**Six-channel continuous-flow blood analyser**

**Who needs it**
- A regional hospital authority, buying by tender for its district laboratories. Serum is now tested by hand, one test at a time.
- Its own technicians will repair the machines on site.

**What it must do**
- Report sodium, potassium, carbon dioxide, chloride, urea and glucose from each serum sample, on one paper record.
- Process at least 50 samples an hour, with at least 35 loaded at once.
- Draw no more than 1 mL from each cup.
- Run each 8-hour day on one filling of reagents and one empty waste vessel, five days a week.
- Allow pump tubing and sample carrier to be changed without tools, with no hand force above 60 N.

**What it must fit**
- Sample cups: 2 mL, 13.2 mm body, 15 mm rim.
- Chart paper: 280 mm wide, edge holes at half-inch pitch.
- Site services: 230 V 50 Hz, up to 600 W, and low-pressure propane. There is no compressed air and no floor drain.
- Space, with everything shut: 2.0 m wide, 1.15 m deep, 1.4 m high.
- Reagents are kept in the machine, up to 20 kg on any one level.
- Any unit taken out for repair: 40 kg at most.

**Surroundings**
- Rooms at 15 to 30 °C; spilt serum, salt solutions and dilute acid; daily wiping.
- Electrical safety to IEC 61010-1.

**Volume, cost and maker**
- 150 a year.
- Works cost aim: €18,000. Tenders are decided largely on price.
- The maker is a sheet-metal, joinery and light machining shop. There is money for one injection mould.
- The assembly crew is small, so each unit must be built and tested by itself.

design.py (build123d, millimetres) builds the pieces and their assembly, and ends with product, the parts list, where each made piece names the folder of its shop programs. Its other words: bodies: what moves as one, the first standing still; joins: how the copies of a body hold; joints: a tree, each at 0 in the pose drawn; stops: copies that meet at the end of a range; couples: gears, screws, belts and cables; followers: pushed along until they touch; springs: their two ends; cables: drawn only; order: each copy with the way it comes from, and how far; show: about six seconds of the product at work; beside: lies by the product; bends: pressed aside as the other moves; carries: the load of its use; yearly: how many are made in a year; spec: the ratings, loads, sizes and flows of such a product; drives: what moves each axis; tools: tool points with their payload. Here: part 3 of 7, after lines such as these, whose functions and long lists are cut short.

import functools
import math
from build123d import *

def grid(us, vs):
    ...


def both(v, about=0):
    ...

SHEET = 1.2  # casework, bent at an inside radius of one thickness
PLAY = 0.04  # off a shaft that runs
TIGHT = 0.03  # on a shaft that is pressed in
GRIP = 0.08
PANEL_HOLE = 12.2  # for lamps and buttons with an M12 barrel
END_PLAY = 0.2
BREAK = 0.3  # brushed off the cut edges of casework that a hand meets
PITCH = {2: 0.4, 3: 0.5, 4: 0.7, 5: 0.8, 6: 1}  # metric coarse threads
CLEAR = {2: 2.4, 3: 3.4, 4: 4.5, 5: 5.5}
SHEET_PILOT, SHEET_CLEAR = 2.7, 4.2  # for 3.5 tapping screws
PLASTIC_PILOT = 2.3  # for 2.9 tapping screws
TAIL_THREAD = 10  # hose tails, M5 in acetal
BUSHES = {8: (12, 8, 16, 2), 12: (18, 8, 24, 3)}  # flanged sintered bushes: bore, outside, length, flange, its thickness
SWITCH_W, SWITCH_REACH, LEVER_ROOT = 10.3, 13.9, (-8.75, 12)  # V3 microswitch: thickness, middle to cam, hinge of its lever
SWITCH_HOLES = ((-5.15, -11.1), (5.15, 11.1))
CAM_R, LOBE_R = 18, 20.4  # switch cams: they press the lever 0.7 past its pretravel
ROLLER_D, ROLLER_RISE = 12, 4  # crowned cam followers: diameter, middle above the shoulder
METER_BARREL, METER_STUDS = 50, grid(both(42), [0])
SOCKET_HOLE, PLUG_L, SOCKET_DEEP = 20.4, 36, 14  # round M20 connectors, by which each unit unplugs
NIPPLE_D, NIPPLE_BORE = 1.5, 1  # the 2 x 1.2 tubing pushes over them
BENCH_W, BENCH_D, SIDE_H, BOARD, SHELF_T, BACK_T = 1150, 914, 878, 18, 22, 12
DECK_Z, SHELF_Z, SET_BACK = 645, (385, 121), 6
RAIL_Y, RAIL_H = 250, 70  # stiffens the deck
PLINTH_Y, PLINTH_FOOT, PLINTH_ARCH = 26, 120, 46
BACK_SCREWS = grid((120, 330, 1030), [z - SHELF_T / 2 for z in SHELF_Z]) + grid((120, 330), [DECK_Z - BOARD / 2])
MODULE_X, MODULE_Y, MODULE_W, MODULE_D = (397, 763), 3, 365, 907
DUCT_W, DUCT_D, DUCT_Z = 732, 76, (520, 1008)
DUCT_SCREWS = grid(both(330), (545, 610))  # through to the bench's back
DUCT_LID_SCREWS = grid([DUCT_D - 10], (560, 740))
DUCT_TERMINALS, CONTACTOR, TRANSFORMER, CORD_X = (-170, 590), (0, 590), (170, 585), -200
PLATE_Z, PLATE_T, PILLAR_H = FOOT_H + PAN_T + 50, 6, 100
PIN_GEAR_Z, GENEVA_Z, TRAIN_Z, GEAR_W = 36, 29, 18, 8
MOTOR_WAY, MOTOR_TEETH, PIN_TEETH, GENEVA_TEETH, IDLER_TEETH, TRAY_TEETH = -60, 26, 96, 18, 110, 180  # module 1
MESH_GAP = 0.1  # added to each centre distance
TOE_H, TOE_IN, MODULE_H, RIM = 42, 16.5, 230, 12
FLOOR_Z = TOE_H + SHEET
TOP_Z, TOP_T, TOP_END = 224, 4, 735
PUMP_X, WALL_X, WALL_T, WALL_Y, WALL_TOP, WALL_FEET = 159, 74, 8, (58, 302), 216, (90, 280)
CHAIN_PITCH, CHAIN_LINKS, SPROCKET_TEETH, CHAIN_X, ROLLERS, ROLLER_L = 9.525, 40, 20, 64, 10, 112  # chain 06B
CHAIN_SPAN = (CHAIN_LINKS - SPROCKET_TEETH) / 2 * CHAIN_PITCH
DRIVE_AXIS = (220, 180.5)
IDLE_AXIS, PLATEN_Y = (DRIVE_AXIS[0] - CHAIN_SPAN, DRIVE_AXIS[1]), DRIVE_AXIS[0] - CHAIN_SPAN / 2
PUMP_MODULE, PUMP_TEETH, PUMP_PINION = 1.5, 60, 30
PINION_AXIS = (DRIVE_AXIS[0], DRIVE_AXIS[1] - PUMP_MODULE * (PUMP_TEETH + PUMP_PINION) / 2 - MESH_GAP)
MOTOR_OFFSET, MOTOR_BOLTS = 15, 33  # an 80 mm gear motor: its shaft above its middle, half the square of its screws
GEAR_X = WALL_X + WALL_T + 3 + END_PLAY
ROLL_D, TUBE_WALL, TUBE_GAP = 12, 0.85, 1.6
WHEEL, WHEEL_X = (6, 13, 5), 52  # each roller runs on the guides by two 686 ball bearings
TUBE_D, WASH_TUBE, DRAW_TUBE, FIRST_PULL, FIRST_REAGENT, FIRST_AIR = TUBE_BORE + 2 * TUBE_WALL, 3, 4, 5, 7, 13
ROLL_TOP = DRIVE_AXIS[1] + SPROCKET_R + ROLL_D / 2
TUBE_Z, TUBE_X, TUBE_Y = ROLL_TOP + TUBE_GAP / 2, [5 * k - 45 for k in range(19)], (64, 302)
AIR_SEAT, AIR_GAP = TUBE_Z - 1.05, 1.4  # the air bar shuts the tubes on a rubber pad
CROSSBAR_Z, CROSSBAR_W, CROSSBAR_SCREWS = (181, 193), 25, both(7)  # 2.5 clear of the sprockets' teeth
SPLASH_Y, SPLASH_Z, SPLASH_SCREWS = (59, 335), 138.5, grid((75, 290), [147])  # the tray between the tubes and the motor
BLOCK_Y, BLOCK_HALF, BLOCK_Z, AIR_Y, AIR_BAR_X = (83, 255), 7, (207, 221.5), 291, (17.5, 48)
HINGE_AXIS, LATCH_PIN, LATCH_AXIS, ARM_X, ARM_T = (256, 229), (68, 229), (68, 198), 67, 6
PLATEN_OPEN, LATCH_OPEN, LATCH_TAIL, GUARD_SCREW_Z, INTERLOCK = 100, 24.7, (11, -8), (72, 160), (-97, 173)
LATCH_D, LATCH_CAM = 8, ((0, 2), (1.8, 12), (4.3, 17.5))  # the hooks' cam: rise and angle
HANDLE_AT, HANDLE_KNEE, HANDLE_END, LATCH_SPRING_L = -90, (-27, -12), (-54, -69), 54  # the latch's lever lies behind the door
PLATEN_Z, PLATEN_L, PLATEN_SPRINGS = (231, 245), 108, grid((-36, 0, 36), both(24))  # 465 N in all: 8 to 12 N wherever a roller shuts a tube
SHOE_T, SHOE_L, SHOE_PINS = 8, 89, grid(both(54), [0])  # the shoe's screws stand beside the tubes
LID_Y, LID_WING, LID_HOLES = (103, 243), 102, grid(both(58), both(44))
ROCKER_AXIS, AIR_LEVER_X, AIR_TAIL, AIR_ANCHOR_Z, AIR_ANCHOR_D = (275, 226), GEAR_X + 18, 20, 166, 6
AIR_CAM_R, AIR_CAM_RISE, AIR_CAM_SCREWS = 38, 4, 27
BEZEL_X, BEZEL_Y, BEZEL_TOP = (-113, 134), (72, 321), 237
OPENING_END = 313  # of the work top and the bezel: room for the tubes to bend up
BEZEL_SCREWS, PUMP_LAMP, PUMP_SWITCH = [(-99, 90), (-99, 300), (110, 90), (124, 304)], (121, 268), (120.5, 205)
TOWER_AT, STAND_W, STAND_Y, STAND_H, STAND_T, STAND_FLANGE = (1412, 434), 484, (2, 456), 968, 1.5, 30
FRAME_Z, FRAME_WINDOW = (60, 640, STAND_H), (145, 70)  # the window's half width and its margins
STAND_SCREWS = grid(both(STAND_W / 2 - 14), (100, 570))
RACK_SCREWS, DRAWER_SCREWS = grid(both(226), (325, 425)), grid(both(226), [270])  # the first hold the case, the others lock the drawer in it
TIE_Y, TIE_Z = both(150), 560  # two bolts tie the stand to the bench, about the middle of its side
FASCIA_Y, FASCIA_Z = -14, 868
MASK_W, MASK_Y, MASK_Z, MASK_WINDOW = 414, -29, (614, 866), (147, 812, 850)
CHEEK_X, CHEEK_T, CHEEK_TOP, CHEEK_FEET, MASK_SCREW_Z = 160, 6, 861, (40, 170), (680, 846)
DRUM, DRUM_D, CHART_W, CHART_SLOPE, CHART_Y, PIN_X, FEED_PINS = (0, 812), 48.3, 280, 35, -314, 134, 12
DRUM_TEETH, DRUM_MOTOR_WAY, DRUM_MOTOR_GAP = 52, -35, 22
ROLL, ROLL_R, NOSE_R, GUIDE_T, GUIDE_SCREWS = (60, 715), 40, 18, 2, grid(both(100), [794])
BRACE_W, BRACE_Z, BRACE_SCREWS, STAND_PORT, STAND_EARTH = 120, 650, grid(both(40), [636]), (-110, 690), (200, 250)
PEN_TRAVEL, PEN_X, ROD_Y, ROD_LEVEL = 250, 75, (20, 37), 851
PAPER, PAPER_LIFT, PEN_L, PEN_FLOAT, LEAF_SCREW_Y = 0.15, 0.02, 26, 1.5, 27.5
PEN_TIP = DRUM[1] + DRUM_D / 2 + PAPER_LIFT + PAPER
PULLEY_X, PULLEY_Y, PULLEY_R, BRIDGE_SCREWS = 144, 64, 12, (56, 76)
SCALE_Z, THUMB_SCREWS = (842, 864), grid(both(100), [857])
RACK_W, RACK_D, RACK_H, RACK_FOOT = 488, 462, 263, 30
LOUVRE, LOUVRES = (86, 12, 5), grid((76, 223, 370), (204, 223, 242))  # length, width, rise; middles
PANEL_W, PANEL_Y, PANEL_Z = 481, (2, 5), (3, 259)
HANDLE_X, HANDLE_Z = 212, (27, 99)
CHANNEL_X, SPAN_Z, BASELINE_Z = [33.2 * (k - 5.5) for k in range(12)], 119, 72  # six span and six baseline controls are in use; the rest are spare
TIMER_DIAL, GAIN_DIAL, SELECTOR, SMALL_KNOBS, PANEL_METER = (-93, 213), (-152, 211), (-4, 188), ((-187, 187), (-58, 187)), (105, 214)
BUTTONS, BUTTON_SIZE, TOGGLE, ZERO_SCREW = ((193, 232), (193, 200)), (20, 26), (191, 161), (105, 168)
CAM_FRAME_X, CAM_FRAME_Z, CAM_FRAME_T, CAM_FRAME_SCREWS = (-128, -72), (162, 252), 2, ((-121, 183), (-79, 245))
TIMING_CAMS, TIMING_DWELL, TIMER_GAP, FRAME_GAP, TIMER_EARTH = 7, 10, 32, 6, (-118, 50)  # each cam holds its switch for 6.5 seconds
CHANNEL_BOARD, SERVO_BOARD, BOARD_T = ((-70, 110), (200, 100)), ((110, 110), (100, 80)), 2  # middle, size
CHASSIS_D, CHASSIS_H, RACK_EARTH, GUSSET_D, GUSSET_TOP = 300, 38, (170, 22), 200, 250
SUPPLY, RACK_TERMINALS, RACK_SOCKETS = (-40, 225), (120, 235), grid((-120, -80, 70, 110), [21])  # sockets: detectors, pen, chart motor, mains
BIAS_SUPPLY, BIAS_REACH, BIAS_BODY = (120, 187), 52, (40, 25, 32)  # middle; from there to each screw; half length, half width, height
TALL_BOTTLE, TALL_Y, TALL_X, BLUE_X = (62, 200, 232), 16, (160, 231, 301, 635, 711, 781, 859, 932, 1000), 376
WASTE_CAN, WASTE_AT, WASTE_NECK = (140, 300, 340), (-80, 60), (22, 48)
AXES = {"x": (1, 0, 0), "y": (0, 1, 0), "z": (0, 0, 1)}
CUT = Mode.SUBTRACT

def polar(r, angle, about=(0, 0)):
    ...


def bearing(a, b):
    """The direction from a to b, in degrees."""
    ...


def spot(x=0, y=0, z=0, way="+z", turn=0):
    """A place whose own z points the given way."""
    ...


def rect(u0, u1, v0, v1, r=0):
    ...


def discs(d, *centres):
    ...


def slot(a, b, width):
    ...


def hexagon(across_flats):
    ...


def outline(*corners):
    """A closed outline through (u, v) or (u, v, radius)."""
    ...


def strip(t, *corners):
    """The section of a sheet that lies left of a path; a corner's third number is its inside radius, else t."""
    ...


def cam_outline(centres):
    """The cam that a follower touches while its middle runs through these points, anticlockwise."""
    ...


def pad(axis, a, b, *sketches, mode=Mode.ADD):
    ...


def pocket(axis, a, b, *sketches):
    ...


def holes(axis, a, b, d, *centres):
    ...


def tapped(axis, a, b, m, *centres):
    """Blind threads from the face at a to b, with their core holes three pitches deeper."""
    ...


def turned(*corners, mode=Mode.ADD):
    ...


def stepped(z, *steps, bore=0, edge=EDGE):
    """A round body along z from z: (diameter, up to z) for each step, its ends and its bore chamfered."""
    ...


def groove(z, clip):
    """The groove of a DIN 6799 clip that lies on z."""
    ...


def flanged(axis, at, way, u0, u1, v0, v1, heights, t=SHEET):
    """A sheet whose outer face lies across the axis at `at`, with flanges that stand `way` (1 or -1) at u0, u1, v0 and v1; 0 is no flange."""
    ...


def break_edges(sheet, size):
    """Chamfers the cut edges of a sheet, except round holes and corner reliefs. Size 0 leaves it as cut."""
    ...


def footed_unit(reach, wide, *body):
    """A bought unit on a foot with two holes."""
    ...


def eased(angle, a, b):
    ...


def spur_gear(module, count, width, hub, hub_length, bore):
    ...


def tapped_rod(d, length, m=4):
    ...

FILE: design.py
def motor_bolts():
    return grid(both(MOTOR_BOLTS, PINION_AXIS[0]), both(MOTOR_BOLTS, PINION_AXIS[1] - MOTOR_OFFSET))


def bar_screws():
    return [(AIR_Y, BLOCK_Z[0] + 1)] + grid([PLATEN_Y + y for y in CROSSBAR_SCREWS], [sum(CROSSBAR_Z) / 2])


def block_screws():
    return [(y + dy, BLOCK_Z[0] + 4) for y in BLOCK_Y for dy in both(BLOCK_HALF / 2)]


def make_pump_wall():
    (y0, y1), ear = WALL_Y, HINGE_AXIS[1] + 7
    with BuildPart() as wall:
        pad("x", *both(WALL_T / 2), outline((y0, FLOOR_Z), (y1, FLOOR_Z), (y1, WALL_TOP + 2, 3), (ROCKER_AXIS[0] + 9, WALL_TOP + 2, 3),
                                            (ROCKER_AXIS[0] + 9, ear, 6), (HINGE_AXIS[0] - 9, ear, 6),
                                            (HINGE_AXIS[0] - 9, WALL_TOP + 2, 3), (y0, WALL_TOP + 2, 4)))
        pocket("x", -WALL_T, WALL_T, rect(92, 165, 68, 145, 12))
        holes("x", -WALL_T, WALL_T, BUSHES[12][0], DRIVE_AXIS, IDLE_AXIS)
        holes("x", -WALL_T, WALL_T, 20, PINION_AXIS)
        holes("x", -WALL_T, WALL_T, 6, HINGE_AXIS, ROCKER_AXIS)
        holes("x", -WALL_T, WALL_T, LATCH_D, LATCH_AXIS)
        holes("x", -WALL_T, WALL_T, AIR_ANCHOR_D, (ROCKER_AXIS[0] + AIR_TAIL, AIR_ANCHOR_Z))
        holes("x", -WALL_T, WALL_T, 4, latch_anchor())
        holes("x", -WALL_T, WALL_T, CLEAR[5], *motor_bolts())
        holes("x", -WALL_T, WALL_T, CLEAR[4], *bar_screws(), *SPLASH_SCREWS)
        holes("x", -WALL_T, WALL_T, CLEAR[3], *block_screws())
        tapped("y", y0, y0 + 9, 4, *grid([0], GUARD_SCREW_Z))
        tapped("z", FLOOR_Z, FLOOR_Z + 10, 4, *grid([0], WALL_FEET))
    return wall.part


def pump_shaft(end):
    stepped(-GEAR_X - 3, (12 - PLAY, end))
    groove(-GEAR_X - 1, 9)
    holes("x", -7, 7, 4, *grid([0], both(CHAIN_X - 9)))


def make_drive_shaft():
    with BuildPart() as shaft:
        pump_shaft(GEAR_X + 22)
        holes("x", -7, 7, 4, (0, GEAR_X + 18.5))
    return shaft.part


def make_idle_shaft():
    with BuildPart() as shaft:
        pump_shaft(GEAR_X + 3)
        groove(GEAR_X - 0.1, 9)
    return shaft.part


def air_cam_screws():
    return [polar(AIR_CAM_SCREWS, 90 + 120 * k) for k in range(3)]


def make_pump_gear():
    with BuildPart() as gear:
        spur_gear(PUMP_MODULE, PUMP_TEETH, 10, 22, 14, 12)
        holes("x", -12, 12, 4, (0, 18.5))
        holes("z", 0, 10, 4, *air_cam_screws())
    return gear.part


def make_pump_pinion():
    with BuildPart() as pinion:
        spur_gear(PUMP_MODULE, PUMP_PINION, 10, 24, 10, 10.05)
        holes("y", 0, 13, 5, (0, 15))
    return pinion.part


def make_air_cam():
    lobes = ROLLERS * SPROCKET_TEETH // CHAIN_LINKS
    rise = lambda a: AIR_CAM_RISE * (eased(a, 14, 34) - eased(a, 38, 58))
    with BuildPart() as cam:
        pad("z", 0, 6, cam_outline([polar(AIR_CAM_R + ROLLER_D / 2 + rise(a % (360 / lobes)), a) for a in range(0, 360, 2)]))
        holes("z", 0, 6, 22.1)
        with BuildSketch():  # curved slots set its phase
            for k in range(3):
                SlotArc(Edge.make_circle(AIR_CAM_SCREWS, start_angle=65 + 120 * k, end_angle=115 + 120 * k), 4.6)
        extrude(amount=6, mode=CUT)
    return cam.part


def make_pump_motor():
    with BuildPart() as motor:
        pad("z", -42, 0, rect(-40, 40, -40 - MOTOR_OFFSET, 40 - MOTOR_OFFSET, 4))
        pad("z", -128, -42, discs(78, (0, -MOTOR_OFFSET)))
        pocket("z", -128, -126, *[slot(polar(14, a, (0, -MOTOR_OFFSET)), polar(32, a, (0, -MOTOR_OFFSET)), 5) for a in range(0, 360, 45)])  # the fan's inlet
        pad("z", 0, 3, discs(19.8))
        holes("z", -15, 3, 10.1)
        holes("z", -12, 0, 5, *grid(both(MOTOR_BOLTS), both(MOTOR_BOLTS, -MOTOR_OFFSET)))
    return motor.part


def cross_bar(half, z0, z1, *ends, m=4):
    pad("z", z0, z1, rect(*both(WALL_X), *both(half)))
    for s in (-1, 1):
        tapped("x", s * WALL_X, s * (WALL_X - 2.5 * m), m, *ends)


def make_crossbar():
    with BuildPart() as bar:
        cross_bar(CROSSBAR_W / 2, *CROSSBAR_Z, *grid(CROSSBAR_SCREWS, [sum(CROSSBAR_Z) / 2]))
        holes("z", *CROSSBAR_Z, CLEAR[4], *grid(both(WHEEL_X), CROSSBAR_SCREWS))
    return bar.part


def make_roller_guide():
    top, half = ROLL_TOP - (ROLL_D + WHEEL[1]) / 2 - 0.02, CHAIN_SPAN / 2
    with BuildPart() as guide:
        pad("x", -4, 4, outline((-half - 3, CROSSBAR_Z[1]), (half + 3, CROSSBAR_Z[1]), (half + 3, top - 1), (half - 2, top), (2 - half, top),
                                (-half - 3, top - 1)))
        tapped("z", CROSSBAR_Z[1], CROSSBAR_Z[1] + 6, 4, *grid([0], CROSSBAR_SCREWS))
    return guide.part


def make_tube_block():
    with BuildPart() as block:
        cross_bar(BLOCK_HALF, *BLOCK_Z, *grid(both(BLOCK_HALF / 2), [BLOCK_Z[0] + 4]), m=3)
        pocket("z", TUBE_Z - TUBE_D / 2, BLOCK_Z[1], *[rect(*both(1.7, x), *both(BLOCK_HALF)) for x in TUBE_X])
    return block.part


def make_air_block():
    with BuildPart() as block:
        cross_bar(7, BLOCK_Z[0] - 5, AIR_SEAT - 2, (0, BLOCK_Z[0] + 1))
    return block.part


def make_air_pad():
    with BuildPart() as pad_:
        pad("z", -2, 0, rect(-50, 50, -7, 7))
    return pad_.part


def make_pump_tube(bore):
    """Stretched between the tube blocks, so that its collars press on them. The lines push over the nipples in its ends."""
    d, front, back = bore + 2 * TUBE_WALL, BLOCK_Y[0] - BLOCK_HALF + 0.3, BLOCK_Y[1] + BLOCK_HALF - 0.3
    (y0, y1), nipple = TUBE_Y, max(NIPPLE_D, bore + 0.5)
    with BuildPart() as tube:
        stepped(y0, (nipple, y0 + 5), (d, front - 6), (4.8, front), (d, back), (4.8, back + 6), (d, y1 - 5), (nipple, y1), bore=bore, edge=0)
    return tube.part


def make_splash_tray():
    """Lies between the tubes and the motor; what a split tube leaks runs off its open end into the drip pan. Its two corners are sealed."""
    with BuildPart() as tray:
        flanged("z", SPLASH_Z, 1, *both(WALL_X), *SPLASH_Y, (16, 16, 16, 0), 1)
        holes("x", *both(WALL_X), SHEET_PILOT, *SPLASH_SCREWS)
    return tray.part


def make_pump_guard():
    with BuildPart() as guard:
        pad("y", WALL_Y[0] - SHEET, WALL_Y[0], rect(RIM + 1.5 - PUMP_X, MODULE_W - RIM - 1.5 - PUMP_X, 58, 196, 4))
        holes("y", WALL_Y[0] - SHEET, WALL_Y[0], CLEAR[4], *grid(both(WALL_X + WALL_T / 2), GUARD_SCREW_Z))
        pocket("y", WALL_Y[0] - SHEET, WALL_Y[0], rect(HANDLE_AT - 13, HANDLE_AT + 5, 170, 210, 3))  # for the latch's lever
    return guard.part


def make_interlock():
    with BuildPart() as switch:
        stepped(-24, (12, 0), (14, 0.5), (5, 0.98), edge=0)
    return switch.part


def make_platen():
    z0, z1 = PLATEN_Z
    with BuildPart() as platen:
        pad("z", z0, z1, rect(*both(ARM_X), *both(PLATEN_L / 2)))
        holes("z", z0, z0 + 6, 12, *PLATEN_SPRINGS)
        holes("z", z0, z1, 6.2, *SHOE_PINS)
        holes("z", platen_seat(), z1, 11, *SHOE_PINS)
        holes("z", z0, z1, 3, *LID_HOLES)
        for s in (-1, 1):
            tapped("x", s * ARM_X, s * (ARM_X - 8), 4, *grid(both(30), [z0 + 6]))
    return platen.part


def platen_seat():
    """The shoulder screws' heads stand 0.8 clear of it while the rollers lift the shoe."""
    return ROLL_TOP + TUBE_GAP + SHOE_T + 12 - 0.8


def make_platen_shoe():
    half = SHOE_L / 2
    with BuildPart() as shoe:
        pad("x", -60, 60, outline((-half, SHOE_T), (-half, 2), (4 - half, 0), (half - 4, 0), (half, 2), (half, SHOE_T)))
        holes("z", SHOE_T - 3, SHOE_T, 12, *PLATEN_SPRINGS)
        holes("z", 0, SHOE_T, 5, *SHOE_PINS)
    return shoe.part


def platen_spring_length():
    return round(PLATEN_Z[0] + 6 - (ROLL_TOP + TUBE_GAP + SHOE_T - 3), 2)


def make_platen_arm():
    (y1, z), y0, half = HINGE_AXIS, LATCH_PIN[0], PLATEN_L / 2
    with BuildPart() as arm:
        pad("x", *both(ARM_T / 2), outline((y0 - 7, z - 7, 6.5), (y1 + 7, z - 7, 6.5), (y1 + 7, z + 7, 6.5), (PLATEN_Y + half + 8, z + 7, 4),
                                           (PLATEN_Y + half, PLATEN_Z[1] - 1, 3),
                                           (PLATEN_Y - half, PLATEN_Z[1] - 1, 3), (PLATEN_Y - half - 8, z + 7, 4), (y0 - 7, z + 7, 6.5)))
        stop = BLOCK_Y[1] + BLOCK_HALF - y1 + 0.05  # the horn, drawn as it lies on the tube block when the platen is open
        horn = [(*polar(math.hypot(u, v), bearing((0, 0), (u, v)) + PLATEN_OPEN, HINGE_AXIS), r)
                for u, v, r in ((stop, 4, 0), (stop, -13.5, 1), (12, -10.5, 3), (12, 2, 6))]
        pad("x", *both(ARM_T / 2), outline(*horn, (y1 - 12, z + 6.5)))
        holes("x", -ARM_T, ARM_T, 6.1, HINGE_AXIS)
        holes("x", -ARM_T, ARM_T, 6, LATCH_PIN)
        holes("x", -ARM_T, ARM_T, CLEAR[4], *grid(both(30, PLATEN_Y), [PLATEN_Z[0] + 6]))
    return arm.part


def make_platen_cover(edge=BREAK):
    top, x, wing = PLATEN_Z[1], ARM_X + ARM_T + 1, BEZEL_TOP + 1
    foot = x + top - wing  # its wings step down at 45 degrees
    with BuildPart() as cover:
        pad("y", LID_Y[0] + 2, LID_Y[1], strip(1, (-LID_WING, wing), (-foot, wing), (-x, top), (x, top), (foot, wing), (LID_WING, wing)))
        pad("x", *both(ARM_X - 1), strip(1, (LID_Y[0] + 3, top + 1), (LID_Y[0], top + 1), (LID_Y[0], top - 9)))
        pocket("z", top, top + 1, *[rect(*both(0.5, u), LID_Y[0] + 2, LID_Y[0] + 3.5) for u in both(ARM_X - 0.5)])  # reliefs beside the lip's bend
        holes("z", top, top + 1, CLEAR[3], *[(x, PLATEN_Y + y) for x, y in LID_HOLES])
        break_edges(cover, edge)
    return cover.part


def make_latch_hook():
    """Drawn about its shaft. Its nose is a cam that draws the latch pin down against the platen's springs and ends level; its heel stops on the tube block."""
    pin, heel = LATCH_PIN[1] - LATCH_AXIS[1], BLOCK_Y[0] - BLOCK_HALF - LATCH_AXIS[0] - 0.1
    level, middle, tip = [polar(pin + 3 + rise, 90 - angle) for rise, angle in LATCH_CAM]
    with BuildPart() as hook:
        pad("x", *both(ARM_T / 2), outline((heel, -9, 6), (heel, 14, 2), (-3.1, pin - 9, 5), (-3.1, pin + 3, 2.8), (level[0], pin + 3), middle, (*tip, 0.5),
                                           (tip[0], pin + 11, 2), (2, pin + 14, 4), (-9, pin + 14, 1.5), (-9, -9, 6)))
        holes("x", -ARM_T, ARM_T, LATCH_D)
        holes("y", -11, 9, 3, (0, 0))
    return hook.part


def make_latch_lever():
    """Pulled forward with 50 N at most, it clamps the platen; a spring on its tail keeps it there."""
    with BuildPart() as lever:
        pad("x", *both(ARM_T / 2), discs(16), slot((0, 0), HANDLE_KNEE, 10), slot(HANDLE_KNEE, HANDLE_END, 10), discs(14, HANDLE_END), slot((0, 0), LATCH_TAIL, 8))
        holes("x", -ARM_T, ARM_T, LATCH_D)
        holes("x", -ARM_T, ARM_T, 2, LATCH_TAIL)
        holes("z", -12, 12, 3, (0, 0))
    return lever.part


def latch_anchor():
    return LATCH_AXIS[0] + LATCH_TAIL[0], LATCH_AXIS[1] + LATCH_TAIL[1] - 6 - LATCH_SPRING_L


def cross_shaft(d, a, b):
    stepped(a, (d - PLAY, b))
    for z in (-WALL_X - WALL_T - 0.8, WALL_X + WALL_T + 0.1):
        groove(z, d - 2)


def make_latch_shaft():
    with BuildPart() as shaft:
        cross_shaft(LATCH_D, HANDLE_AT - ARM_T / 2 - 1, WALL_X + WALL_T + 2.5)
        holes("x", -5, 5, 3, *grid([0], both(ARM_X - ARM_T / 2 - 0.5)))
        holes("y", -5, 5, 3, (0, HANDLE_AT))
    return shaft.part


def make_rocker_shaft():
    with BuildPart() as shaft:
        cross_shaft(6, -WALL_X - WALL_T - 1.9, AIR_LEVER_X + 8)
    return shaft.part


def make_air_bar():
    """Drawn about the rocker shaft; its nose pinches the air tubes."""
    nose = (AIR_Y - ROCKER_AXIS[0], AIR_SEAT + AIR_GAP + 2.5 - ROCKER_AXIS[1])
    with BuildPart() as bar:
        pad("x", *AIR_BAR_X, outline((-6, -5.5, 4), (4, -5.5, 3), (10, -3, 5.5), (nose[0] - 1.2, nose[1] - 2.5, 2.4), (nose[0] + 2.5, nose[1] - 2.5, 2.4),
                                     (nose[0] + 2.5, 3, 3), (5, 8, 3), (-6, 8, 4)))
        holes("x", *AIR_BAR_X, 6)
        holes("z", 0, 9, 4, (sum(AIR_BAR_X) / 2, 0))
    return bar.part


def air_roller():
    return DRIVE_AXIS[0] + AIR_CAM_R + ROLLER_D / 2 - ROCKER_AXIS[0], DRIVE_AXIS[1] - ROCKER_AXIS[1]


def make_air_lever():
    with BuildPart() as lever:
        pad("x", 0, 8, discs(16), slot((0, 0), air_roller(), 10), slot((0, 0), (AIR_TAIL, 0), 8))
        fillet(lever.edges().filter_by(Axis.X).filter_by(lambda e: abs(math.hypot(e.center().Y, e.center().Z) - 8) < 0.01), 2.6)
        holes("x", 0, 8, 6)
        holes("x", 0, 8, 4, air_roller())
        holes("x", 0, 8, 2, (AIR_TAIL, 0))
        holes("z", 0, 9, 4, (4, 0))
    return lever.part


def air_spring_length():
    """At this length it pulls with 66 N, which shuts each air tube with 14 N."""
    return ROCKER_AXIS[1] - 4 - AIR_ANCHOR_Z - AIR_ANCHOR_D / 2

def make_pump_bezel():
    (x0, x1), (y0, y1), inner = BEZEL_X, BEZEL_Y, WALL_X + WALL_T + 2.2
    with BuildPart() as bezel:
        pad("z", TOP_Z, BEZEL_TOP, outline((x0, y0, 4), (-inner, y0, 2), (-inner, OPENING_END, 2), (inner, OPENING_END, 2), (inner, y0, 2), (x1, y0, 4),
                                           (x1, y1, 4), (x0, y1, 4)))
        fillet(bezel.edges().group_by(Axis.Z)[-1], 1.5)
        pocket("z", TOP_Z, BEZEL_TOP - 2.2, rect(inner - 1, x1 - 3, 100, 296), rect(inner - 1, 116, 290, OPENING_END - 3), rect(x0 + 3, -inner - 3, 100, 290, 3))
        pocket("z", TOP_Z + 5, BEZEL_TOP, rect(-inner, inner, OPENING_END - 1, y1))  # the tubes pass over its back
        holes("z", TOP_Z, TOP_Z + 10.5, PLASTIC_PILOT, *BEZEL_SCREWS)
        holes("z", TOP_Z, BEZEL_TOP, PANEL_HOLE, PUMP_LAMP, INTERLOCK)
        pocket("z", TOP_Z, BEZEL_TOP, rect(*both(6.35 - GRIP / 2, PUMP_SWITCH[0]), *both(9.5, PUMP_SWITCH[1])))
    return bezel.part


def make_rocker_switch():
    with BuildPart() as switch:
        pad("z", -11, 0, rect(-9.5, 9.5, -6.35, 6.35))
        pad("z", 0, 2, rect(-10.5, 10.5, -7.5, 7.5, 1))
        pad("y", -5, 5, outline((-8, 2), (8, 2), (8, 5), (0, 3), (-8, 2.6)))
        pad("z", -17, -11, rect(-3.9, -3.1, -2.4, 2.4), rect(3.1, 3.9, -2.4, 2.4))
    return switch.part


# ---- Stand and recorder
CHEEK_MIDDLE = CHEEK_X + CHEEK_T / 2
DRUM_MOTOR = polar((DRUM_TEETH + MOTOR_TEETH) / 2 + MESH_GAP, DRUM_MOTOR_WAY, DRUM)
DRUM_MOTOR_EARS = [polar(r, DRUM_MOTOR_WAY + 90, DRUM_MOTOR) for r in both(30)]
SLOPE_NORMAL = 90 + CHART_SLOPE


def on_slope(y, rise):
    """The point at y on a line that runs parallel to the chart guide, so far from the drum's axis."""
    return y, DRUM[1] + rise / math.cos(math.radians(CHART_SLOPE)) + (y - DRUM[0]) * math.tan(math.radians(CHART_SLOPE))


def make_stand_side():
    half = (STAND_Y[1] - STAND_Y[0]) / 2
    with BuildPart() as side:
        flanged("x", STAND_W / 2, -1, -half, half, 0, STAND_H, (STAND_FLANGE, STAND_FLANGE, 0, 0), STAND_T)
        holes("y", -half, half, SHEET_PILOT, *STAND_SCREWS[1::2])
        holes("x", STAND_W / 2 - STAND_T, STAND_W / 2, CLEAR[5], *grid(TIE_Y, [TIE_Z]))
    return side.part


def make_stand_frame(edge=BREAK):
    (y0, y1), (half, margin) = STAND_Y, FRAME_WINDOW
    with BuildPart() as frame:
        flanged("z", 0, -1, *both(STAND_W / 2 - STAND_T), y0 + STAND_T, y1 - STAND_T, [24] * 4, STAND_T)
        pocket("z", -STAND_T, 0, rect(-half, half, y0 + margin, y1 - margin, 12))
        holes("z", -STAND_T, 0, CLEAR[4], *grid(both(CHEEK_MIDDLE), CHEEK_FEET), *RACK_SCREWS, *DRAWER_SCREWS, STAND_EARTH)
        break_edges(frame, edge)
    return frame.part


def stand_panel(top):
    pad("y", 0, SHEET, rect(*both(STAND_W / 2 - 4), 20, top, 3))
    holes("y", 0, SHEET, SHEET_CLEAR, *STAND_SCREWS)


def make_knee_panel(edge=BREAK):
    with BuildPart() as panel:
        stand_panel(MASK_Z[0] - 2)
        break_edges(panel, edge)
    return panel.part


def make_stand_back(edge=BREAK):
    with BuildPart() as back:
        stand_panel(STAND_H - 4)
        holes("y", 0, SHEET, 30, STAND_PORT)
        break_edges(back, edge)
    return back.part


def make_fascia():
    with BuildPart() as fascia:
        flanged("y", FASCIA_Y, 1, *both(STAND_W / 2 - 2 * STAND_T), FASCIA_Z, STAND_H, [STAND_Y[0] - FASCIA_Y] * 4)
    return fascia.part


def make_recorder_mask(edge=BREAK):
    half, z0, z1 = MASK_WINDOW
    with BuildPart() as mask:
        flanged("y", MASK_Y, 1, *both(MASK_W / 2), *MASK_Z, [STAND_Y[0] - MASK_Y] * 4)
        face = MASK_Y, MASK_Y + SHEET
        pocket("y", *face, rect(-half, half, z0, z1, 2))
        holes("y", *face, CLEAR[3], *grid(both(CHEEK_MIDDLE), MASK_SCREW_Z))
        holes("y", *face, CLEAR[4], *THUMB_SCREWS, *GUIDE_SCREWS, *BRACE_SCREWS)
        break_edges(mask, edge)
    return mask.part


def make_chart_guide(edge=BREAK):
    root, nose = on_slope(MASK_Y, DRUM_D / 2), on_slope(CHART_Y, DRUM_D / 2)
    with BuildPart() as guide:
        pad("x", *both(CHART_W / 2 + 5), strip(GUIDE_T, (MASK_Y, GUIDE_SCREWS[0][1] - 10), root, (*nose, NOSE_R - GUIDE_T), (CHART_Y, nose[1] - 34)))
        holes("y", MASK_Y - GUIDE_T, MASK_Y, SHEET_PILOT, *GUIDE_SCREWS)
        break_edges(guide, edge)
    return guide.part


def make_guide_brace(edge=BREAK):
    under = on_slope(0, DRUM_D / 2 - GUIDE_T)[1]
    knee = ((BRACE_Z - under) / math.tan(math.radians(CHART_SLOPE)), BRACE_Z)
    with BuildPart() as brace:
        pad("x", *both(BRACE_W / 2), strip(GUIDE_T, (MASK_Y, BRACE_Z - 24), (MASK_Y, BRACE_Z), knee, polar(-25, CHART_SLOPE, knee)))
        holes("y", MASK_Y - GUIDE_T, MASK_Y, SHEET_PILOT, *BRACE_SCREWS)
        break_edges(brace, edge)
    return brace.part


def make_recorder_cheek():
    """The paper roll goes in from the front, along a slot, and drops into its seat."""
    y0, z0, across = MASK_Y + SHEET, FRAME_Z[1], both(CHEEK_T / 2)
    with BuildPart() as cheek:
        pad("x", *across, outline((y0, z0), (190, z0), (190, 700, 6), (120, 750, 10), (88, CHEEK_TOP, 3), (y0, CHEEK_TOP), (y0, ROLL[1] + 21, 2),
                                  (ROLL[0] + 4.05, ROLL[1] + 21, 4),
                                  (ROLL[0] + 4.05, ROLL[1] - 4, 4), (ROLL[0] - 4.05, ROLL[1] - 4, 4), (ROLL[0] - 4.05, ROLL[1] + 12, 3), (y0, ROLL[1] + 12, 2)))
        holes("x", *across, BUSHES[8][0], DRUM)
        holes("x", *across, CLEAR[4], *grid(ROD_Y, [ROD_LEVEL]))
        holes("x", *across, 4, *DRUM_MOTOR_EARS)
        tapped("z", z0, z0 + 10, 4, *grid([0], CHEEK_FEET))
        tapped("z", CHEEK_TOP, CHEEK_TOP - 8, 3, *grid([0], BRIDGE_SCREWS))
        tapped("y", y0, y0 + 9, 3, *grid([0], MASK_SCREW_Z))
    return cheek.part


def make_drum_shaft():
    outer = CHEEK_X + CHEEK_T + 2
    with BuildPart() as shaft:
        stepped(-outer - 4, (8 - PLAY, outer + 18))
        groove(-outer - 0.85, 6)
        holes("y", -5, 5, 3, *grid([0], (*both(PIN_X + 13), outer + END_PLAY + 13)))
    return shaft.part


def make_drum_tube():
    with BuildPart() as tube:
        stepped(6 - PIN_X, (DRUM_D, PIN_X - 6), bore=DRUM_D - 6, edge=0)
        for s in (-1, 1):
            holes("z", s * (PIN_X - 6), s * (PIN_X - 20), DRUM_D - 4)
    return tube.part


def make_feed_sprocket():
    with BuildPart() as sprocket:
        stepped(-14, (DRUM_D - 4.1, -6), (DRUM_D, 8), (16, 18), bore=8)
        for k in range(FEED_PINS):
            add(Plane(spot(turn=360 / FEED_PINS * k) * spot(DRUM_D / 2 - 0.5, way="+x")) * Solid.make_cone(1.5, 0.7, 3))
        holes("y", -9, 9, 3, (0, 13))
    return sprocket.part


def make_drum_gear():
    with BuildPart() as gear:
        spur_gear(1, DRUM_TEETH, GEAR_W, 20, 10, 8)
        holes("y", -11, 11, 3, (0, 13))
    return gear.part


def make_roll_spindle():
    with BuildPart() as spindle:
        stepped(-CHEEK_X - CHEEK_T, (8, 0.5 - CHEEK_X), (18, CHEEK_X - 0.5), (8, CHEEK_X + CHEEK_T))
    return spindle.part


def make_chart():
    """The web runs from the roll over the drum and the guide to the floor."""
    paper, lift = PAPER, PAPER_LIFT
    r, pitch = DRUM_D / 2 + lift + paper, math.pi * DRUM_D / FEED_PINS
    leave = bearing(ROLL, DRUM) - math.degrees(math.acos((ROLL_R + paper - r) / math.dist(ROLL, DRUM)))
    crest = polar(r / math.cos(math.radians(SLOPE_NORMAL - leave) / 2), (SLOPE_NORMAL + leave) / 2, DRUM)
    nose = on_slope(CHART_Y - lift - paper, r)
    with BuildPart() as chart:
        pad("x", *both(CHART_W / 2), strip(paper, polar(ROLL_R + paper, leave, ROLL), (*crest, r - paper), (*nose, NOSE_R + lift), (nose[0], 30)))
        slope = Plane((0, *polar(r, SLOPE_NORMAL, DRUM)), x_dir=AXES["x"], z_dir=(0, *polar(1, SLOPE_NORMAL)))
        extrude(slope * discs(4, *grid(both(PIN_X), [-pitch * k for k in range(2, 28)])), amount=1, both=True, mode=CUT)
        holes("y", nose[0] - 1, nose[0] + 1, 4, *grid(both(PIN_X), [40 + pitch * k for k in range(45)]))
        for x in both(PIN_X):  # the row of holes is a slot where it runs on the pins
            holes("x", *both(2, x), DRUM_D + 8, DRUM)
    return chart.part


def make_chart_roll():
    with BuildPart() as roll:
        stepped(-CHART_W / 2, (2 * ROLL_R, CHART_W / 2), bore=18.05, edge=0)
    return roll.part


def make_pen_rod():
    with BuildPart() as rod:
        tapped_rod(8 - PLAY, 2 * CHEEK_X)
    return rod.part


def make_slidewire():
    with BuildPart() as wire:
        stepped(0, (8, 2 * CHEEK_X))
        holes("z", 0, 12, 4)
        holes("z", 2 * CHEEK_X - 12, 2 * CHEEK_X, 4)
    return wire.part


def make_wiper():
    with BuildPart() as wiper:
        stepped(-10, (12 + TIGHT, 10), bore=8.2)
    return wiper.part


def make_pen_carriage():
    half, cord = CHEEK_X - PEN_TRAVEL / 2, PULLEY_Y - PULLEY_R
    side = [(4.5, -5, 1), (4.5, 12, 4), (half, 12), (half, 28), (10, 28, 4), (10, 46), (4, 46, 2), (4, cord + 4)]
    with BuildPart() as carriage:
        pad("z", -8, 8, outline(*side, *[(-c[0], *c[1:]) for c in side[::-1]]))
        holes("x", -half, half, 8.05, (ROD_Y[0], 0))
        holes("x", -10, 10, 12, (ROD_Y[1], 0))
        holes("x", -4, 4, 1.5, (cord, 0))
        pocket("z", -8, 8, slot((0, -8), (0, 10), 5.5))  # two jaws, in which the pen slides freely
        holes("z", -8, 8, 6.1, (0, 0))
        holes("z", -8, 8, 3, (0, cord), (0, LEAF_SCREW_Y))
    return carriage.part


def make_pen():
    """Its tip lies on z = 0; the pointer reaches forward under the scale, and the rib runs between the carriage's jaws."""
    collar = ROD_LEVEL - 8 - PEN_FLOAT - PEN_TIP
    with BuildPart() as pen:
        turned((0, 0), (0.3, 0), (1.5, 2.5), (4, 2.5), (4, collar), (3, collar), (3, PEN_L, 1), (0, PEN_L))
        pad("z", 2.5, 3.7, outline((-2.5, 0), (-2.5, -14), (0, -27), (2.5, -14), (2.5, 0)))
        pad("z", collar, PEN_L - 2, rect(-2.6, 2.6, -5, 0))
    return pen.part


def make_pen_spring():
    """A leaf on the carriage, bent further than it sits: it presses the pen on the paper with 0.25 N."""
    top = PEN_TIP + PEN_L - ROD_LEVEL
    with BuildPart() as leaf:
        pad("x", -3.5, 3.5, strip(0.2, (-3, top), (19, top, 0.5), (19 + top - 8, 8, 0.5), (LEAF_SCREW_Y + 4, 8)))
        holes("z", 8, 9, 3.2, (0, LEAF_SCREW_Y))
    return leaf.part


def pen_motor_screws():
    return [(PULLEY_X, PULLEY_Y + y) for y in both(8.5)]


def make_pen_bridge():
    with BuildPart() as bridge:
        pad("z", 0, PLATE_T, rect(*both(CHEEK_X + CHEEK_T), 48, 84, 3))
        holes("z", 0, PLATE_T, 8, *grid(both(PULLEY_X), [PULLEY_Y]))
        holes("z", 0, PLATE_T, CLEAR[3], *grid(both(CHEEK_MIDDLE), BRIDGE_SCREWS), *pen_motor_screws())
    return bridge.part


def make_pen_pulley():
    with BuildPart() as pulley:
        stepped(0, (2 * PULLEY_R + 3, 1.7), (2 * PULLEY_R - 1, 4.7), (2 * PULLEY_R + 3, 6), (11, 12), bore=6, edge=0.3)
        holes("y", 0, 6, 3, (0, 9))
    return pulley.part


def make_pen_motor():
    with BuildPart() as motor:
        turned((0, -54), (12.2, -54, 1), (12.2, -21), (12.5, -21), (12.5, 0), (3.95, 0), (3.95, 2.5), (3.05, 2.5), (3.05, -8), (0, -8))
        holes("z", -6, 0, 3, *grid([0], both(8.5)))
    return motor.part


def make_scale_bar():
    with BuildPart() as bar:
        pad("y", 0, 5, rect(*both(MASK_WINDOW[0] + 5), *SCALE_Z))
        pocket("y", 0, 0.3, *[slot((x, SCALE_Z[0] + 1.5), (x, SCALE_Z[0] + (7 if k % 5 == 0 else 4)), 1) for k in range(26)
                              for x in [PEN_TRAVEL * (k / 25 - 0.5)]])
        holes("y", 0, 5, 4, *THUMB_SCREWS)
    return bar.part


def make_thumb_screw(m, length):
    with BuildPart() as screw:
        stepped(-length, (m, 0), (2 * m, 1.5 * m), (4 * m, 2 * m + 1.5))
    return screw.part


# ---- Programmer
CAM_FRAME_Y = (PANEL_Y[1] + FRAME_GAP, PANEL_Y[1] + FRAME_GAP + 2 * CAM_FRAME_T + TIMING_CAMS * SWITCH_W + 4.4)
SWITCH_Z = TIMER_DIAL[1] - CAM_R - SWITCH_REACH
SWITCH_SCREWS = [(TIMER_DIAL[0] + v, SWITCH_Z - u) for u, v in SWITCH_HOLES]
TIMER_EARS = [(TIMER_DIAL[0], z) for z in both(30, TIMER_DIAL[1])]
POTS = grid(CHANNEL_X, [SPAN_Z]) + grid(CHANNEL_X[2:], [BASELINE_Z]) + [GAIN_DIAL, *SMALL_KNOBS]


def board_holes(board):
    (x, y), (w, d) = board
    return grid(both(w / 2 - 5, x), both(d / 2 - 5, y))


def rack_unit_screws():
    return [(x + s * reach, y) for (x, y), reach in ((SUPPLY, 70), (RACK_TERMINALS, 36), (BIAS_SUPPLY, BIAS_REACH)) for s in (-1, 1)]


def louvre_form():
    """The hood of a louvre on z = 0, open toward -y."""
    length, width, rise = LOUVRE
    with BuildPart() as form:
        pad("x", *both(length / 2), outline((-width / 2, -SHEET), (width / 2, -SHEET), (width / 2, 0), (-width / 2, rise)))
        pad("y", *both(width / 2), outline((-length / 2, -SHEET), (length / 2, -SHEET), (length / 2, 0), (length / 2 - rise, rise), (rise - length / 2, rise),
                                           (-length / 2, 0)), mode=Mode.INTERSECT)
    return form.part


def make_programmer_case(edge=BREAK):
    half, hood = RACK_W / 2, louvre_form()
    faces = [Plane((s * half, y, z), x_dir=(0, s, 0), z_dir=(s, 0, 0)) for s in (-1, 1) for y, z in LOUVRES]
    with BuildPart() as case:
        pad("y", 0, RACK_D, strip(SHEET, (half - RACK_FOOT, 0), (half, 0), (half, RACK_H), (-half, RACK_H), (-half, 0), (RACK_FOOT - half, 0)))
        add([face * hood for face in faces])
        add([face.offset(-SHEET) * hood for face in faces], mode=CUT)
        holes("z", 0, SHEET, SHEET_PILOT, *RACK_SCREWS)
        holes("z", 0, SHEET, SHEET_CLEAR, *DRAWER_SCREWS)
        break_edges(case, edge)
    return case.part


def make_programmer_back(edge=BREAK):
    with BuildPart() as back:
        pad("y", RACK_D - SHEET, RACK_D, rect(*both(RACK_W / 2 - SHEET), SHEET, RACK_H - SHEET, 2))
        break_edges(back, edge)
    return back.part


def make_rack_chassis():
    with BuildPart() as chassis:
        flanged("z", SHEET, 1, *both(PANEL_W / 2 - 1), PANEL_Y[1], CHASSIS_D, [CHASSIS_H] * 4)
        floor = SHEET, 2 * SHEET
        holes("z", *floor, SHEET_PILOT, *DRAWER_SCREWS)
        holes("z", *floor, 7.1, *rack_unit_screws())
        holes("z", *floor, 4.2, *board_holes(CHANNEL_BOARD), *board_holes(SERVO_BOARD))
        holes("y", CHASSIS_D - SHEET, CHASSIS_D, SOCKET_HOLE, *RACK_SOCKETS)
        holes("y", CHASSIS_D - SHEET, CHASSIS_D, CLEAR[4], RACK_EARTH)
        holes("y", PANEL_Y[1], PANEL_Y[1] + SHEET, CLEAR[4], *grid(both(HANDLE_X), HANDLE_Z[:1]))
    return chassis.part


def panel_gusset():
    """Backs the panel's right edge to its top; its web lies inside the chassis's side, and the upper handle screw goes through its flange."""
    x, y, low = PANEL_W / 2 - 1 - SHEET, PANEL_Y[1], CHASSIS_H + 3
    pad("z", low, GUSSET_TOP, strip(SHEET, (HANDLE_X - 7, y), (x, y), (x, y + 10)))
    pad("x", x - SHEET, x, outline((y + 6, 6), (GUSSET_D, 6), (GUSSET_D, low, 4), (y + 25, GUSSET_TOP, 4), (y + 6, GUSSET_TOP)))
    holes("y", y, y + SHEET, CLEAR[4], (HANDLE_X, HANDLE_Z[1]))


def make_right_gusset():
    with BuildPart() as gusset:
        panel_gusset()
    return gusset.part


def make_left_gusset():
    with BuildPart() as gusset:
        panel_gusset()
        mirror(about=Plane.YZ, mode=Mode.REPLACE)
    return gusset.part


def make_control_panel():
    with BuildPart() as panel:
        pad("y", *PANEL_Y, rect(*both(PANEL_W / 2), *PANEL_Z, 1))
        holes("y", *PANEL_Y, 10.2, *POTS, SELECTOR, TOGGLE)
        holes("y", *PANEL_Y, METER_BARREL, PANEL_METER)
        holes("y", *PANEL_Y, 13, TIMER_DIAL)
        holes("y", *PANEL_Y, CLEAR[3], *[(PANEL_METER[0] + u, PANEL_METER[1] + v) for u, v in METER_STUDS])
        holes("y", *PANEL_Y, CLEAR[4], *grid(both(HANDLE_X), HANDLE_Z), *CAM_FRAME_SCREWS, ZERO_SCREW)
        pocket("y", *PANEL_Y, *[rect(*both(BUTTON_SIZE[0] / 2, x), *both(BUTTON_SIZE[1] / 2, z), 1.6) for x, z in BUTTONS])
    return panel.part


def make_rack_handle():
    half = (HANDLE_Z[1] - HANDLE_Z[0]) / 2
    with BuildPart() as handle:
        pad("x", -5, 5, outline((half + 5, 0), (half + 5, 34, 5), (-half - 5, 34, 5), (-half - 5, 0), (5 - half, 0), (5 - half, 26, 3), (half - 5, 26, 3),
                                (half - 5, 0)))
        holes("z", 0, 10, 4, *grid([0], both(half)))
    return handle.part


def make_counting_dial():
    with BuildPart() as dial:
        pad("z", 0, 13, rect(-11.5, 11.5, -14, 20, 2))
        stepped(13, (15, 25))
        pocket("z", 12, 13, rect(-8, 8, 10, 17))
        holes("z", 0, 5.5, 16)
        holes("z", 0, 22, 6.35)
    return dial.part


def make_gain_dial():
    with BuildPart() as dial:
        turned((0, 0), (21, 0), (21, 8, 1), (17, 9), (17, 7), (14, 7), (14, 21, 1.5), (0, 22))
        holes("z", 0, 5.5, 16)
        holes("z", 0, 19.5, 6.35)
    return dial.part


def make_timer_dial():
    with BuildPart() as dial:
        stepped(0, (50, 8), (30, 18))
        holes("z", 0, 3.5, 46)
        holes("z", 0, 15, 8)
        holes("y", 0, 16, 3, (0, 12))
        pocket("z", 7.7, 8, *[slot(polar(18, a), polar(23, a), 1) for a in range(0, 360, 30)])  # five seconds a tick
    return dial.part


def make_square_button():
    w, h = BUTTON_SIZE
    with BuildPart() as button:
        pad("z", -34, 0, rect(*both(w / 2 + TIGHT), *both(h / 2), 1.8))
        pad("z", 0, 2, rect(*both(w / 2 + 1), *both(h / 2 + 2.5), 1))
        pad("z", 2, 8, rect(*both(w / 2 - 1), *both(h / 2 - 2), 1))
    return button.part


def make_toggle_switch():
    with BuildPart() as switch:
        turned((0, -23), (8, -23), (8, 0), (5, 0), (5, 9), (1.5, 9), (2.6, 25, 2), (0, 25))
    return switch.part


def make_cam_frame():
    (y0, y1), (z0, z1) = CAM_FRAME_Y, CAM_FRAME_Z
    front, rear = (y0, y0 + CAM_FRAME_T), (y1 - CAM_FRAME_T, y1)
    with BuildPart() as frame:
        pad("x", *CAM_FRAME_X, strip(CAM_FRAME_T, (y0, z1), (y0, z0), (y1, z0), (y1, z1)))
        holes("y", y0, y1, BUSHES[8][0], TIMER_DIAL)
        holes("y", *front, CLEAR[4], *CAM_FRAME_SCREWS)
        holes("y", y0, y1, CLEAR[3], *SWITCH_SCREWS)
        holes("y", *rear, CLEAR[4], *TIMER_EARS)
        holes("z", z0, z0 + CAM_FRAME_T, CLEAR[4], TIMER_EARTH)
    return frame.part


def make_timer_shaft():
    with BuildPart() as shaft:
        stepped(PANEL_Y[0] - 15, (8 - PLAY, CAM_FRAME_Y[1] + 16))
    return shaft.part


def make_spacer(d, bore, length):
    with BuildPart() as spacer:
        stepped(0, (d, length), bore=bore, edge=0)
    return spacer.part


def make_timer_coupling():
    with BuildPart() as coupling:
        stepped(0, (18, 24), bore=7.05)
        holes("z", 0, 12, 8)
        holes("y", 0, 10, 3, (0, 6), (0, 19))
    return coupling.part


def bare_board(board):
    (_, (w, d)) = board
    pad("z", 0, BOARD_T, rect(*both(w / 2), *both(d / 2)))
    holes("z", 0, BOARD_T, 3.2, *board_holes(((0, 0), (w, d))))


def make_channel_board():
    with BuildPart() as board:
        bare_board(CHANNEL_BOARD)
    return board.part


def make_servo_board():
    with BuildPart() as board:
        bare_board(SERVO_BOARD)
    return board.part


def make_power_supply():
    with BuildPart() as supply:
        footed_unit(70, 82, (60, 41, 38))
    return supply.part


def make_bias_supply():
    with BuildPart() as supply:
        footed_unit(BIAS_REACH, 2 * BIAS_BODY[1], BIAS_BODY)
    return supply.part


# ---- Bottles: drawn solid
def make_reagent_bottle():
    """A flat two-litre bottle with a handle and a cap at its narrow front."""
    w, depth, high = TALL_BOTTLE
    with BuildPart() as bottle:
        pad("x", *both(w / 2), outline((0, 0, 6), (depth, 0, 6), (depth, high, 12), (36, high, 12), (44, 104, 10), (0, 84, 10)))
        fillet(bottle.edges().filter_by(lambda e: abs(abs(e.center().X) - w / 2) < 0.01), 4)
        pad("x", -12, 12, outline((2, 70), (18, 70), (20, 160), (50, 160), (50, 205), (6, 205, 8)))
        pad("y", -4, 44, discs(46, (0, 186)))
        holes("y", -4, -2, 34, (0, 186))
        holes("y", -4, 60, 4, (0, 186))
    return bottle.part


def make_round_bottle(d, high):
    neck = 0.2 * d + 2
    with BuildPart() as bottle:
        turned((0, 0), (d / 2, 0, 4), (d / 2, 0.72 * high, 0.25 * d), (neck - 2, 0.82 * high), (neck - 2, 0.87 * high), (neck, 0.87 * high), (neck, high, 1.5),
               (0, high))
        holes("z", 0.7 * high, high, 4)
    return bottle.part


def make_canister(w, depth, high, neck):
    with BuildPart() as can:
        pad("z", 0, high, rect(*both(w / 2), 0, depth, 0.2 * w))
        fillet(can.edges().group_by(Axis.Z)[-1], 0.15 * w)
        pad("z", high - 5, high + 22, discs(neck, (0, 0.2 * w + neck / 2)))
        holes("z", high - 40, high + 22, 0.3 * neck, (0, 0.2 * w + neck / 2))
    return can.part


def make_waste_can():
    w, depth, high = WASTE_CAN
    with BuildPart() as can:
        pad("z", 0, high, rect(*both(w / 2), 0, depth, 0.2 * w))
        fillet(can.edges().group_by(Axis.Z)[-1], 0.15 * w)
        pad("z", high - 5, high + 12, discs(42, WASTE_NECK))
        holes("z", high - 40, high + 12, 30, WASTE_NECK)
    return can.part


def make_waste_cap():
    with BuildPart() as cap:
        stepped(-10, (48, 3), bore=8)
        holes("z", -10, 0, 42)
    return cap.part


def make_check_valve():
    with BuildPart() as valve:
        stepped(-42, (6, -28), (12, -18), (18, 18), (12, 28), (6, 42), bore=3)
        pad("z", -12, 12, hexagon(19))
        holes("z", -42, 42, 3)
    return valve.part


# ---- Where each copy stands
PIECES, PLACES, USES = {}, {}, {}
# A part that serves in several places is listed once
ALSO_USED_AS = {"Burner cover screw": ["Hatch screw", "Service screw"], "Rack screw": ["Drawer screw"], "Lid screw": ["Duct lid screw"],
                "Stand screw": ["Chart guide screw"], "Plate screw": ["Top plate screw", "Under screw"], "Floor screw": ["Relay screw", "Bobbin screw"],
                "Sampler terminal screw": ["End relay screw"], "Timer motor screw": ["Chart motor screw"], "Dais screw": ["Hat screw"],
                "Bar screw": ["Guide screw"], "Pinion screw, thread lock": ["Chart pinion screw, thread lock"],
                "Door pivot, thread lock": ["Door stop, thread lock"], "Shaft clip": ["Latch clip", "Drum clip"], "Stud clip": ["Rocker clip", "Pulley clip"],
                "Hook pin": ["Latch lever pin"], "Sprocket pin": ["Gear pin"], "Earth washer": ["Bond washer"], "Meter nut": ["Pod nut"],
                "Control nut": ["Fuel valve nut"], "Socket nut": ["Mains socket nut", "Signal socket nut"], "Cam follower": ["Air follower"],
                "Lever stud": ["Pulley stud"], "Motor pinion": ["Chart pinion"], "Plate bush": ["Column bush", "Drum bush", "Timer bush"],
                "Box grommet": ["Duct end grommet", "Burner grommet", "Stand grommet"]}
CREAM, WHITE, BLACK = "#e4dccb paint", "#efeadf plastic", "black paint"
STEEL, ALUMINIUM, STAINLESS, ACETAL, BRASS = "steel DC01", "aluminium 6061-T6", "stainless steel 303", "acetal (POM)", "brass C360"


def made(material, finish, **more):
    return {"material": material, "finish": finish, **more}


def bought(name, finish, material, grams, **more):
    return {"bought": name, "finish": finish, "material": material, "grams": grams, **more}


def thread(male, d, a, b, pitch=None):
    return {"male": male, "d": d, "pitch": pitch or PITCH[d], "from": list(a), "to": list(b)}


def piece(use, entry, frames, *spots):
    """Lists a piece, with a copy at each spot of each unit's frame."""
    name = next((name for name, uses in ALSO_USED_AS.items() if use in uses), use)
    PIECES[name] = entry if "bought" in entry else {"folder": name.lower().replace(" ", "_"), **entry}
    USES[use] = name, len(PLACES.setdefault(name, [])), len(spots) or 1
    PLACES[name] += [f * s for f in frames for s in spots or [Location()]]


def screws(name, kind, d, length, frames, *spots):
    piece(name, {"bought": f"{kind} {'M' if kind[:3] == 'ISO' else ''}{d}x{length}"}, frames, *spots)


def standoff(m, length, stud=0):
    ends = [thread(False, m, (0, 0, length), (0, 0, max(length - 3 * m, 0)))]
    ends += [thread(True, m, (0, 0, 0), (0, 0, -stud))] if stud else [thread(False, m, (0, 0, 0), (0, 0, 3 * m))] * (length > 6 * m)
    return bought(f"{'male-female ' * bool(stud)}hexagon standoff M{m} x {length}", "brass", "brass", round(0.018 * m * m * length), threads=ends)


def bush(bore):
    return bought("flanged sintered bush %d x %d x %d, flange %d x %d" % (bore, *BUSHES[bore]), "bronze", "sintered bronze, oil-soaked", 0.07 * bore * bore)


def spring_pin(d, length):
    return bought(f"slotted spring pin ISO 8752 {d} x {length}", "blackened steel", "spring steel", round(0.004 * d * d * length, 1))


def headed_pin(length, d=4):
    return bought(f"grooved pin with round head {d} x {length}", "steel", "steel", round(0.0063 * d * d * length, 1))


def grommet(hole, bore, t=SHEET):
    return bought(f"rubber grommet for a {hole} mm hole, {hole} x {bore}, {t:g} mm panel", "black rubber", "rubber", round(0.08 * hole, 1), flexible=True)


def terminals(ways):
    return bought(f"fused screw terminal block, {ways} ways, 250 V 10 A", "grey plastic", "PA6 V0", 9 * ways)


def foot(stud):
    return bought(f"rubber foot 20 x 5 with stud M4 x {stud}", "black rubber", "rubber", 4, threads=[thread(True, 4, (0, 0, 0), (0, 0, stud))])


def placed(name, shape):
    return [place * shape for place in PLACES[name]]


FOLLOWER = bought("crowned cam follower 12 mm, stud M4", "steel", "bearing steel", 7, threads=[thread(True, 4, (0, 0, 0), (0, 0, -5))])
BUSH_THREAD = [thread(True, 10, (0, 0, 0), (0, 0, 8), 0.75)]
CONTROL_NUT = bought("panel nut M10 x 0.75, 13 across flats", "steel", "brass", 1, threads=[thread(False, 10, (0, 0, 0), (0, 0, 2.2), 0.75)])
PILOT_LAMP = bought("panel indicator lamp 12 mm, neon, 230 V AC, red", "#b5301c plastic", "PC", 12, threads=[thread(True, 12, (0, 0, 0), (0, 0, -30), 1)])
BARREL_NUT = bought("panel nut M12 x 1, 15 across flats", "steel", "brass", 2, threads=[thread(False, 12, (0, 0, 0), (0, 0, 2.5), 1)])
HOSE_TAIL = bought("hose tail for plastics, thread M5 x 10, hose 4 mm, brass", "brass", "brass", 4, threads=[thread(True, 5, (0, 0, 0), (0, 0, -TAIL_THREAD))])
MICROSWITCH = bought("changeover microswitch V3, short lever, 1.6 mm pretravel, 250 V 5 A, gold contacts", "black plastic", "PBT", 6)
SWITCH_LEVER = {**MICROSWITCH, "finish": "stainless steel", "material": "stainless steel 301", "grams": 0.2}
EARTH_STUDS = []  # the outer face of each case where it is earthed, and its thickness
BONDS = []  # each bare face in which an earth screw is tapped
SOCKETS = {"Mains": [], "Signal": []}  # the outer face of the wall where each socket sits, and its thickness
METER_CASE = bought("moving-coil panel meter 100 uA, 122 x 68", "black plastic", "bakelite", 130,
                    threads=[thread(True, 3, (*p, 0), (*p, -9)) for p in METER_STUDS])
METER_DIAL = bought(METER_CASE["bought"], "#fbf6e4 plastic", "bakelite", 15)

BENCH = [Location()]
piece("Left side", made("plywood", CREAM), BENCH)
piece("Right side", made("plywood", CREAM), BENCH, spot(BENCH_W))
piece("Deck", made("plywood", CREAM), BENCH, spot(z=DECK_Z))
piece("Deck rail", made("plywood", CREAM), BENCH, spot(0, RAIL_Y, DECK_Z - BOARD))
piece("Shelf", made("plywood", CREAM), BENCH, *[spot(z=z) for z in SHELF_Z])
piece("Shelf lip", made("beech", CREAM), BENCH, *[spot(z=z) for z in SHELF_Z])
piece("Plinth", made("plywood", CREAM), BENCH, spot(y=PLINTH_Y))
piece("Bench back", made("plywood", CREAM), BENCH, spot(y=BENCH_D))
screws("Back screw", "TAPPING", 3.5, 38, BENCH, *[spot(x, BENCH_D, z, "+y") for x, z in BACK_SCREWS])
DUCT = [spot(MODULE_X[1], BENCH_D)]
piece("Duct", made(STEEL, CREAM), DUCT)
piece("Duct lid", made(STEEL, CREAM), DUCT)
screws("Duct screw", "TAPPING", 3.5, 13, DUCT, *[spot(x, SHEET, z, "+y") for x, z in DUCT_SCREWS])
screws("Duct lid screw", "TAPPING", 3.5, 9.5, DUCT, *[spot(s * DUCT_W / 2, y, z, way) for s, way in ((-1, "-x"), (1, "+x")) for y, z in DUCT_LID_SCREWS])
piece("Mains terminals", terminals(8), DUCT, spot(DUCT_TERMINALS[0], SHEET, DUCT_TERMINALS[1], "+y"))
piece("Contactor", bought("contactor, 2 poles 230 V 10 A, coil 230 V", "grey plastic", "PA6 V0", 260), DUCT, spot(CONTACTOR[0], SHEET, CONTACTOR[1], "+y"))
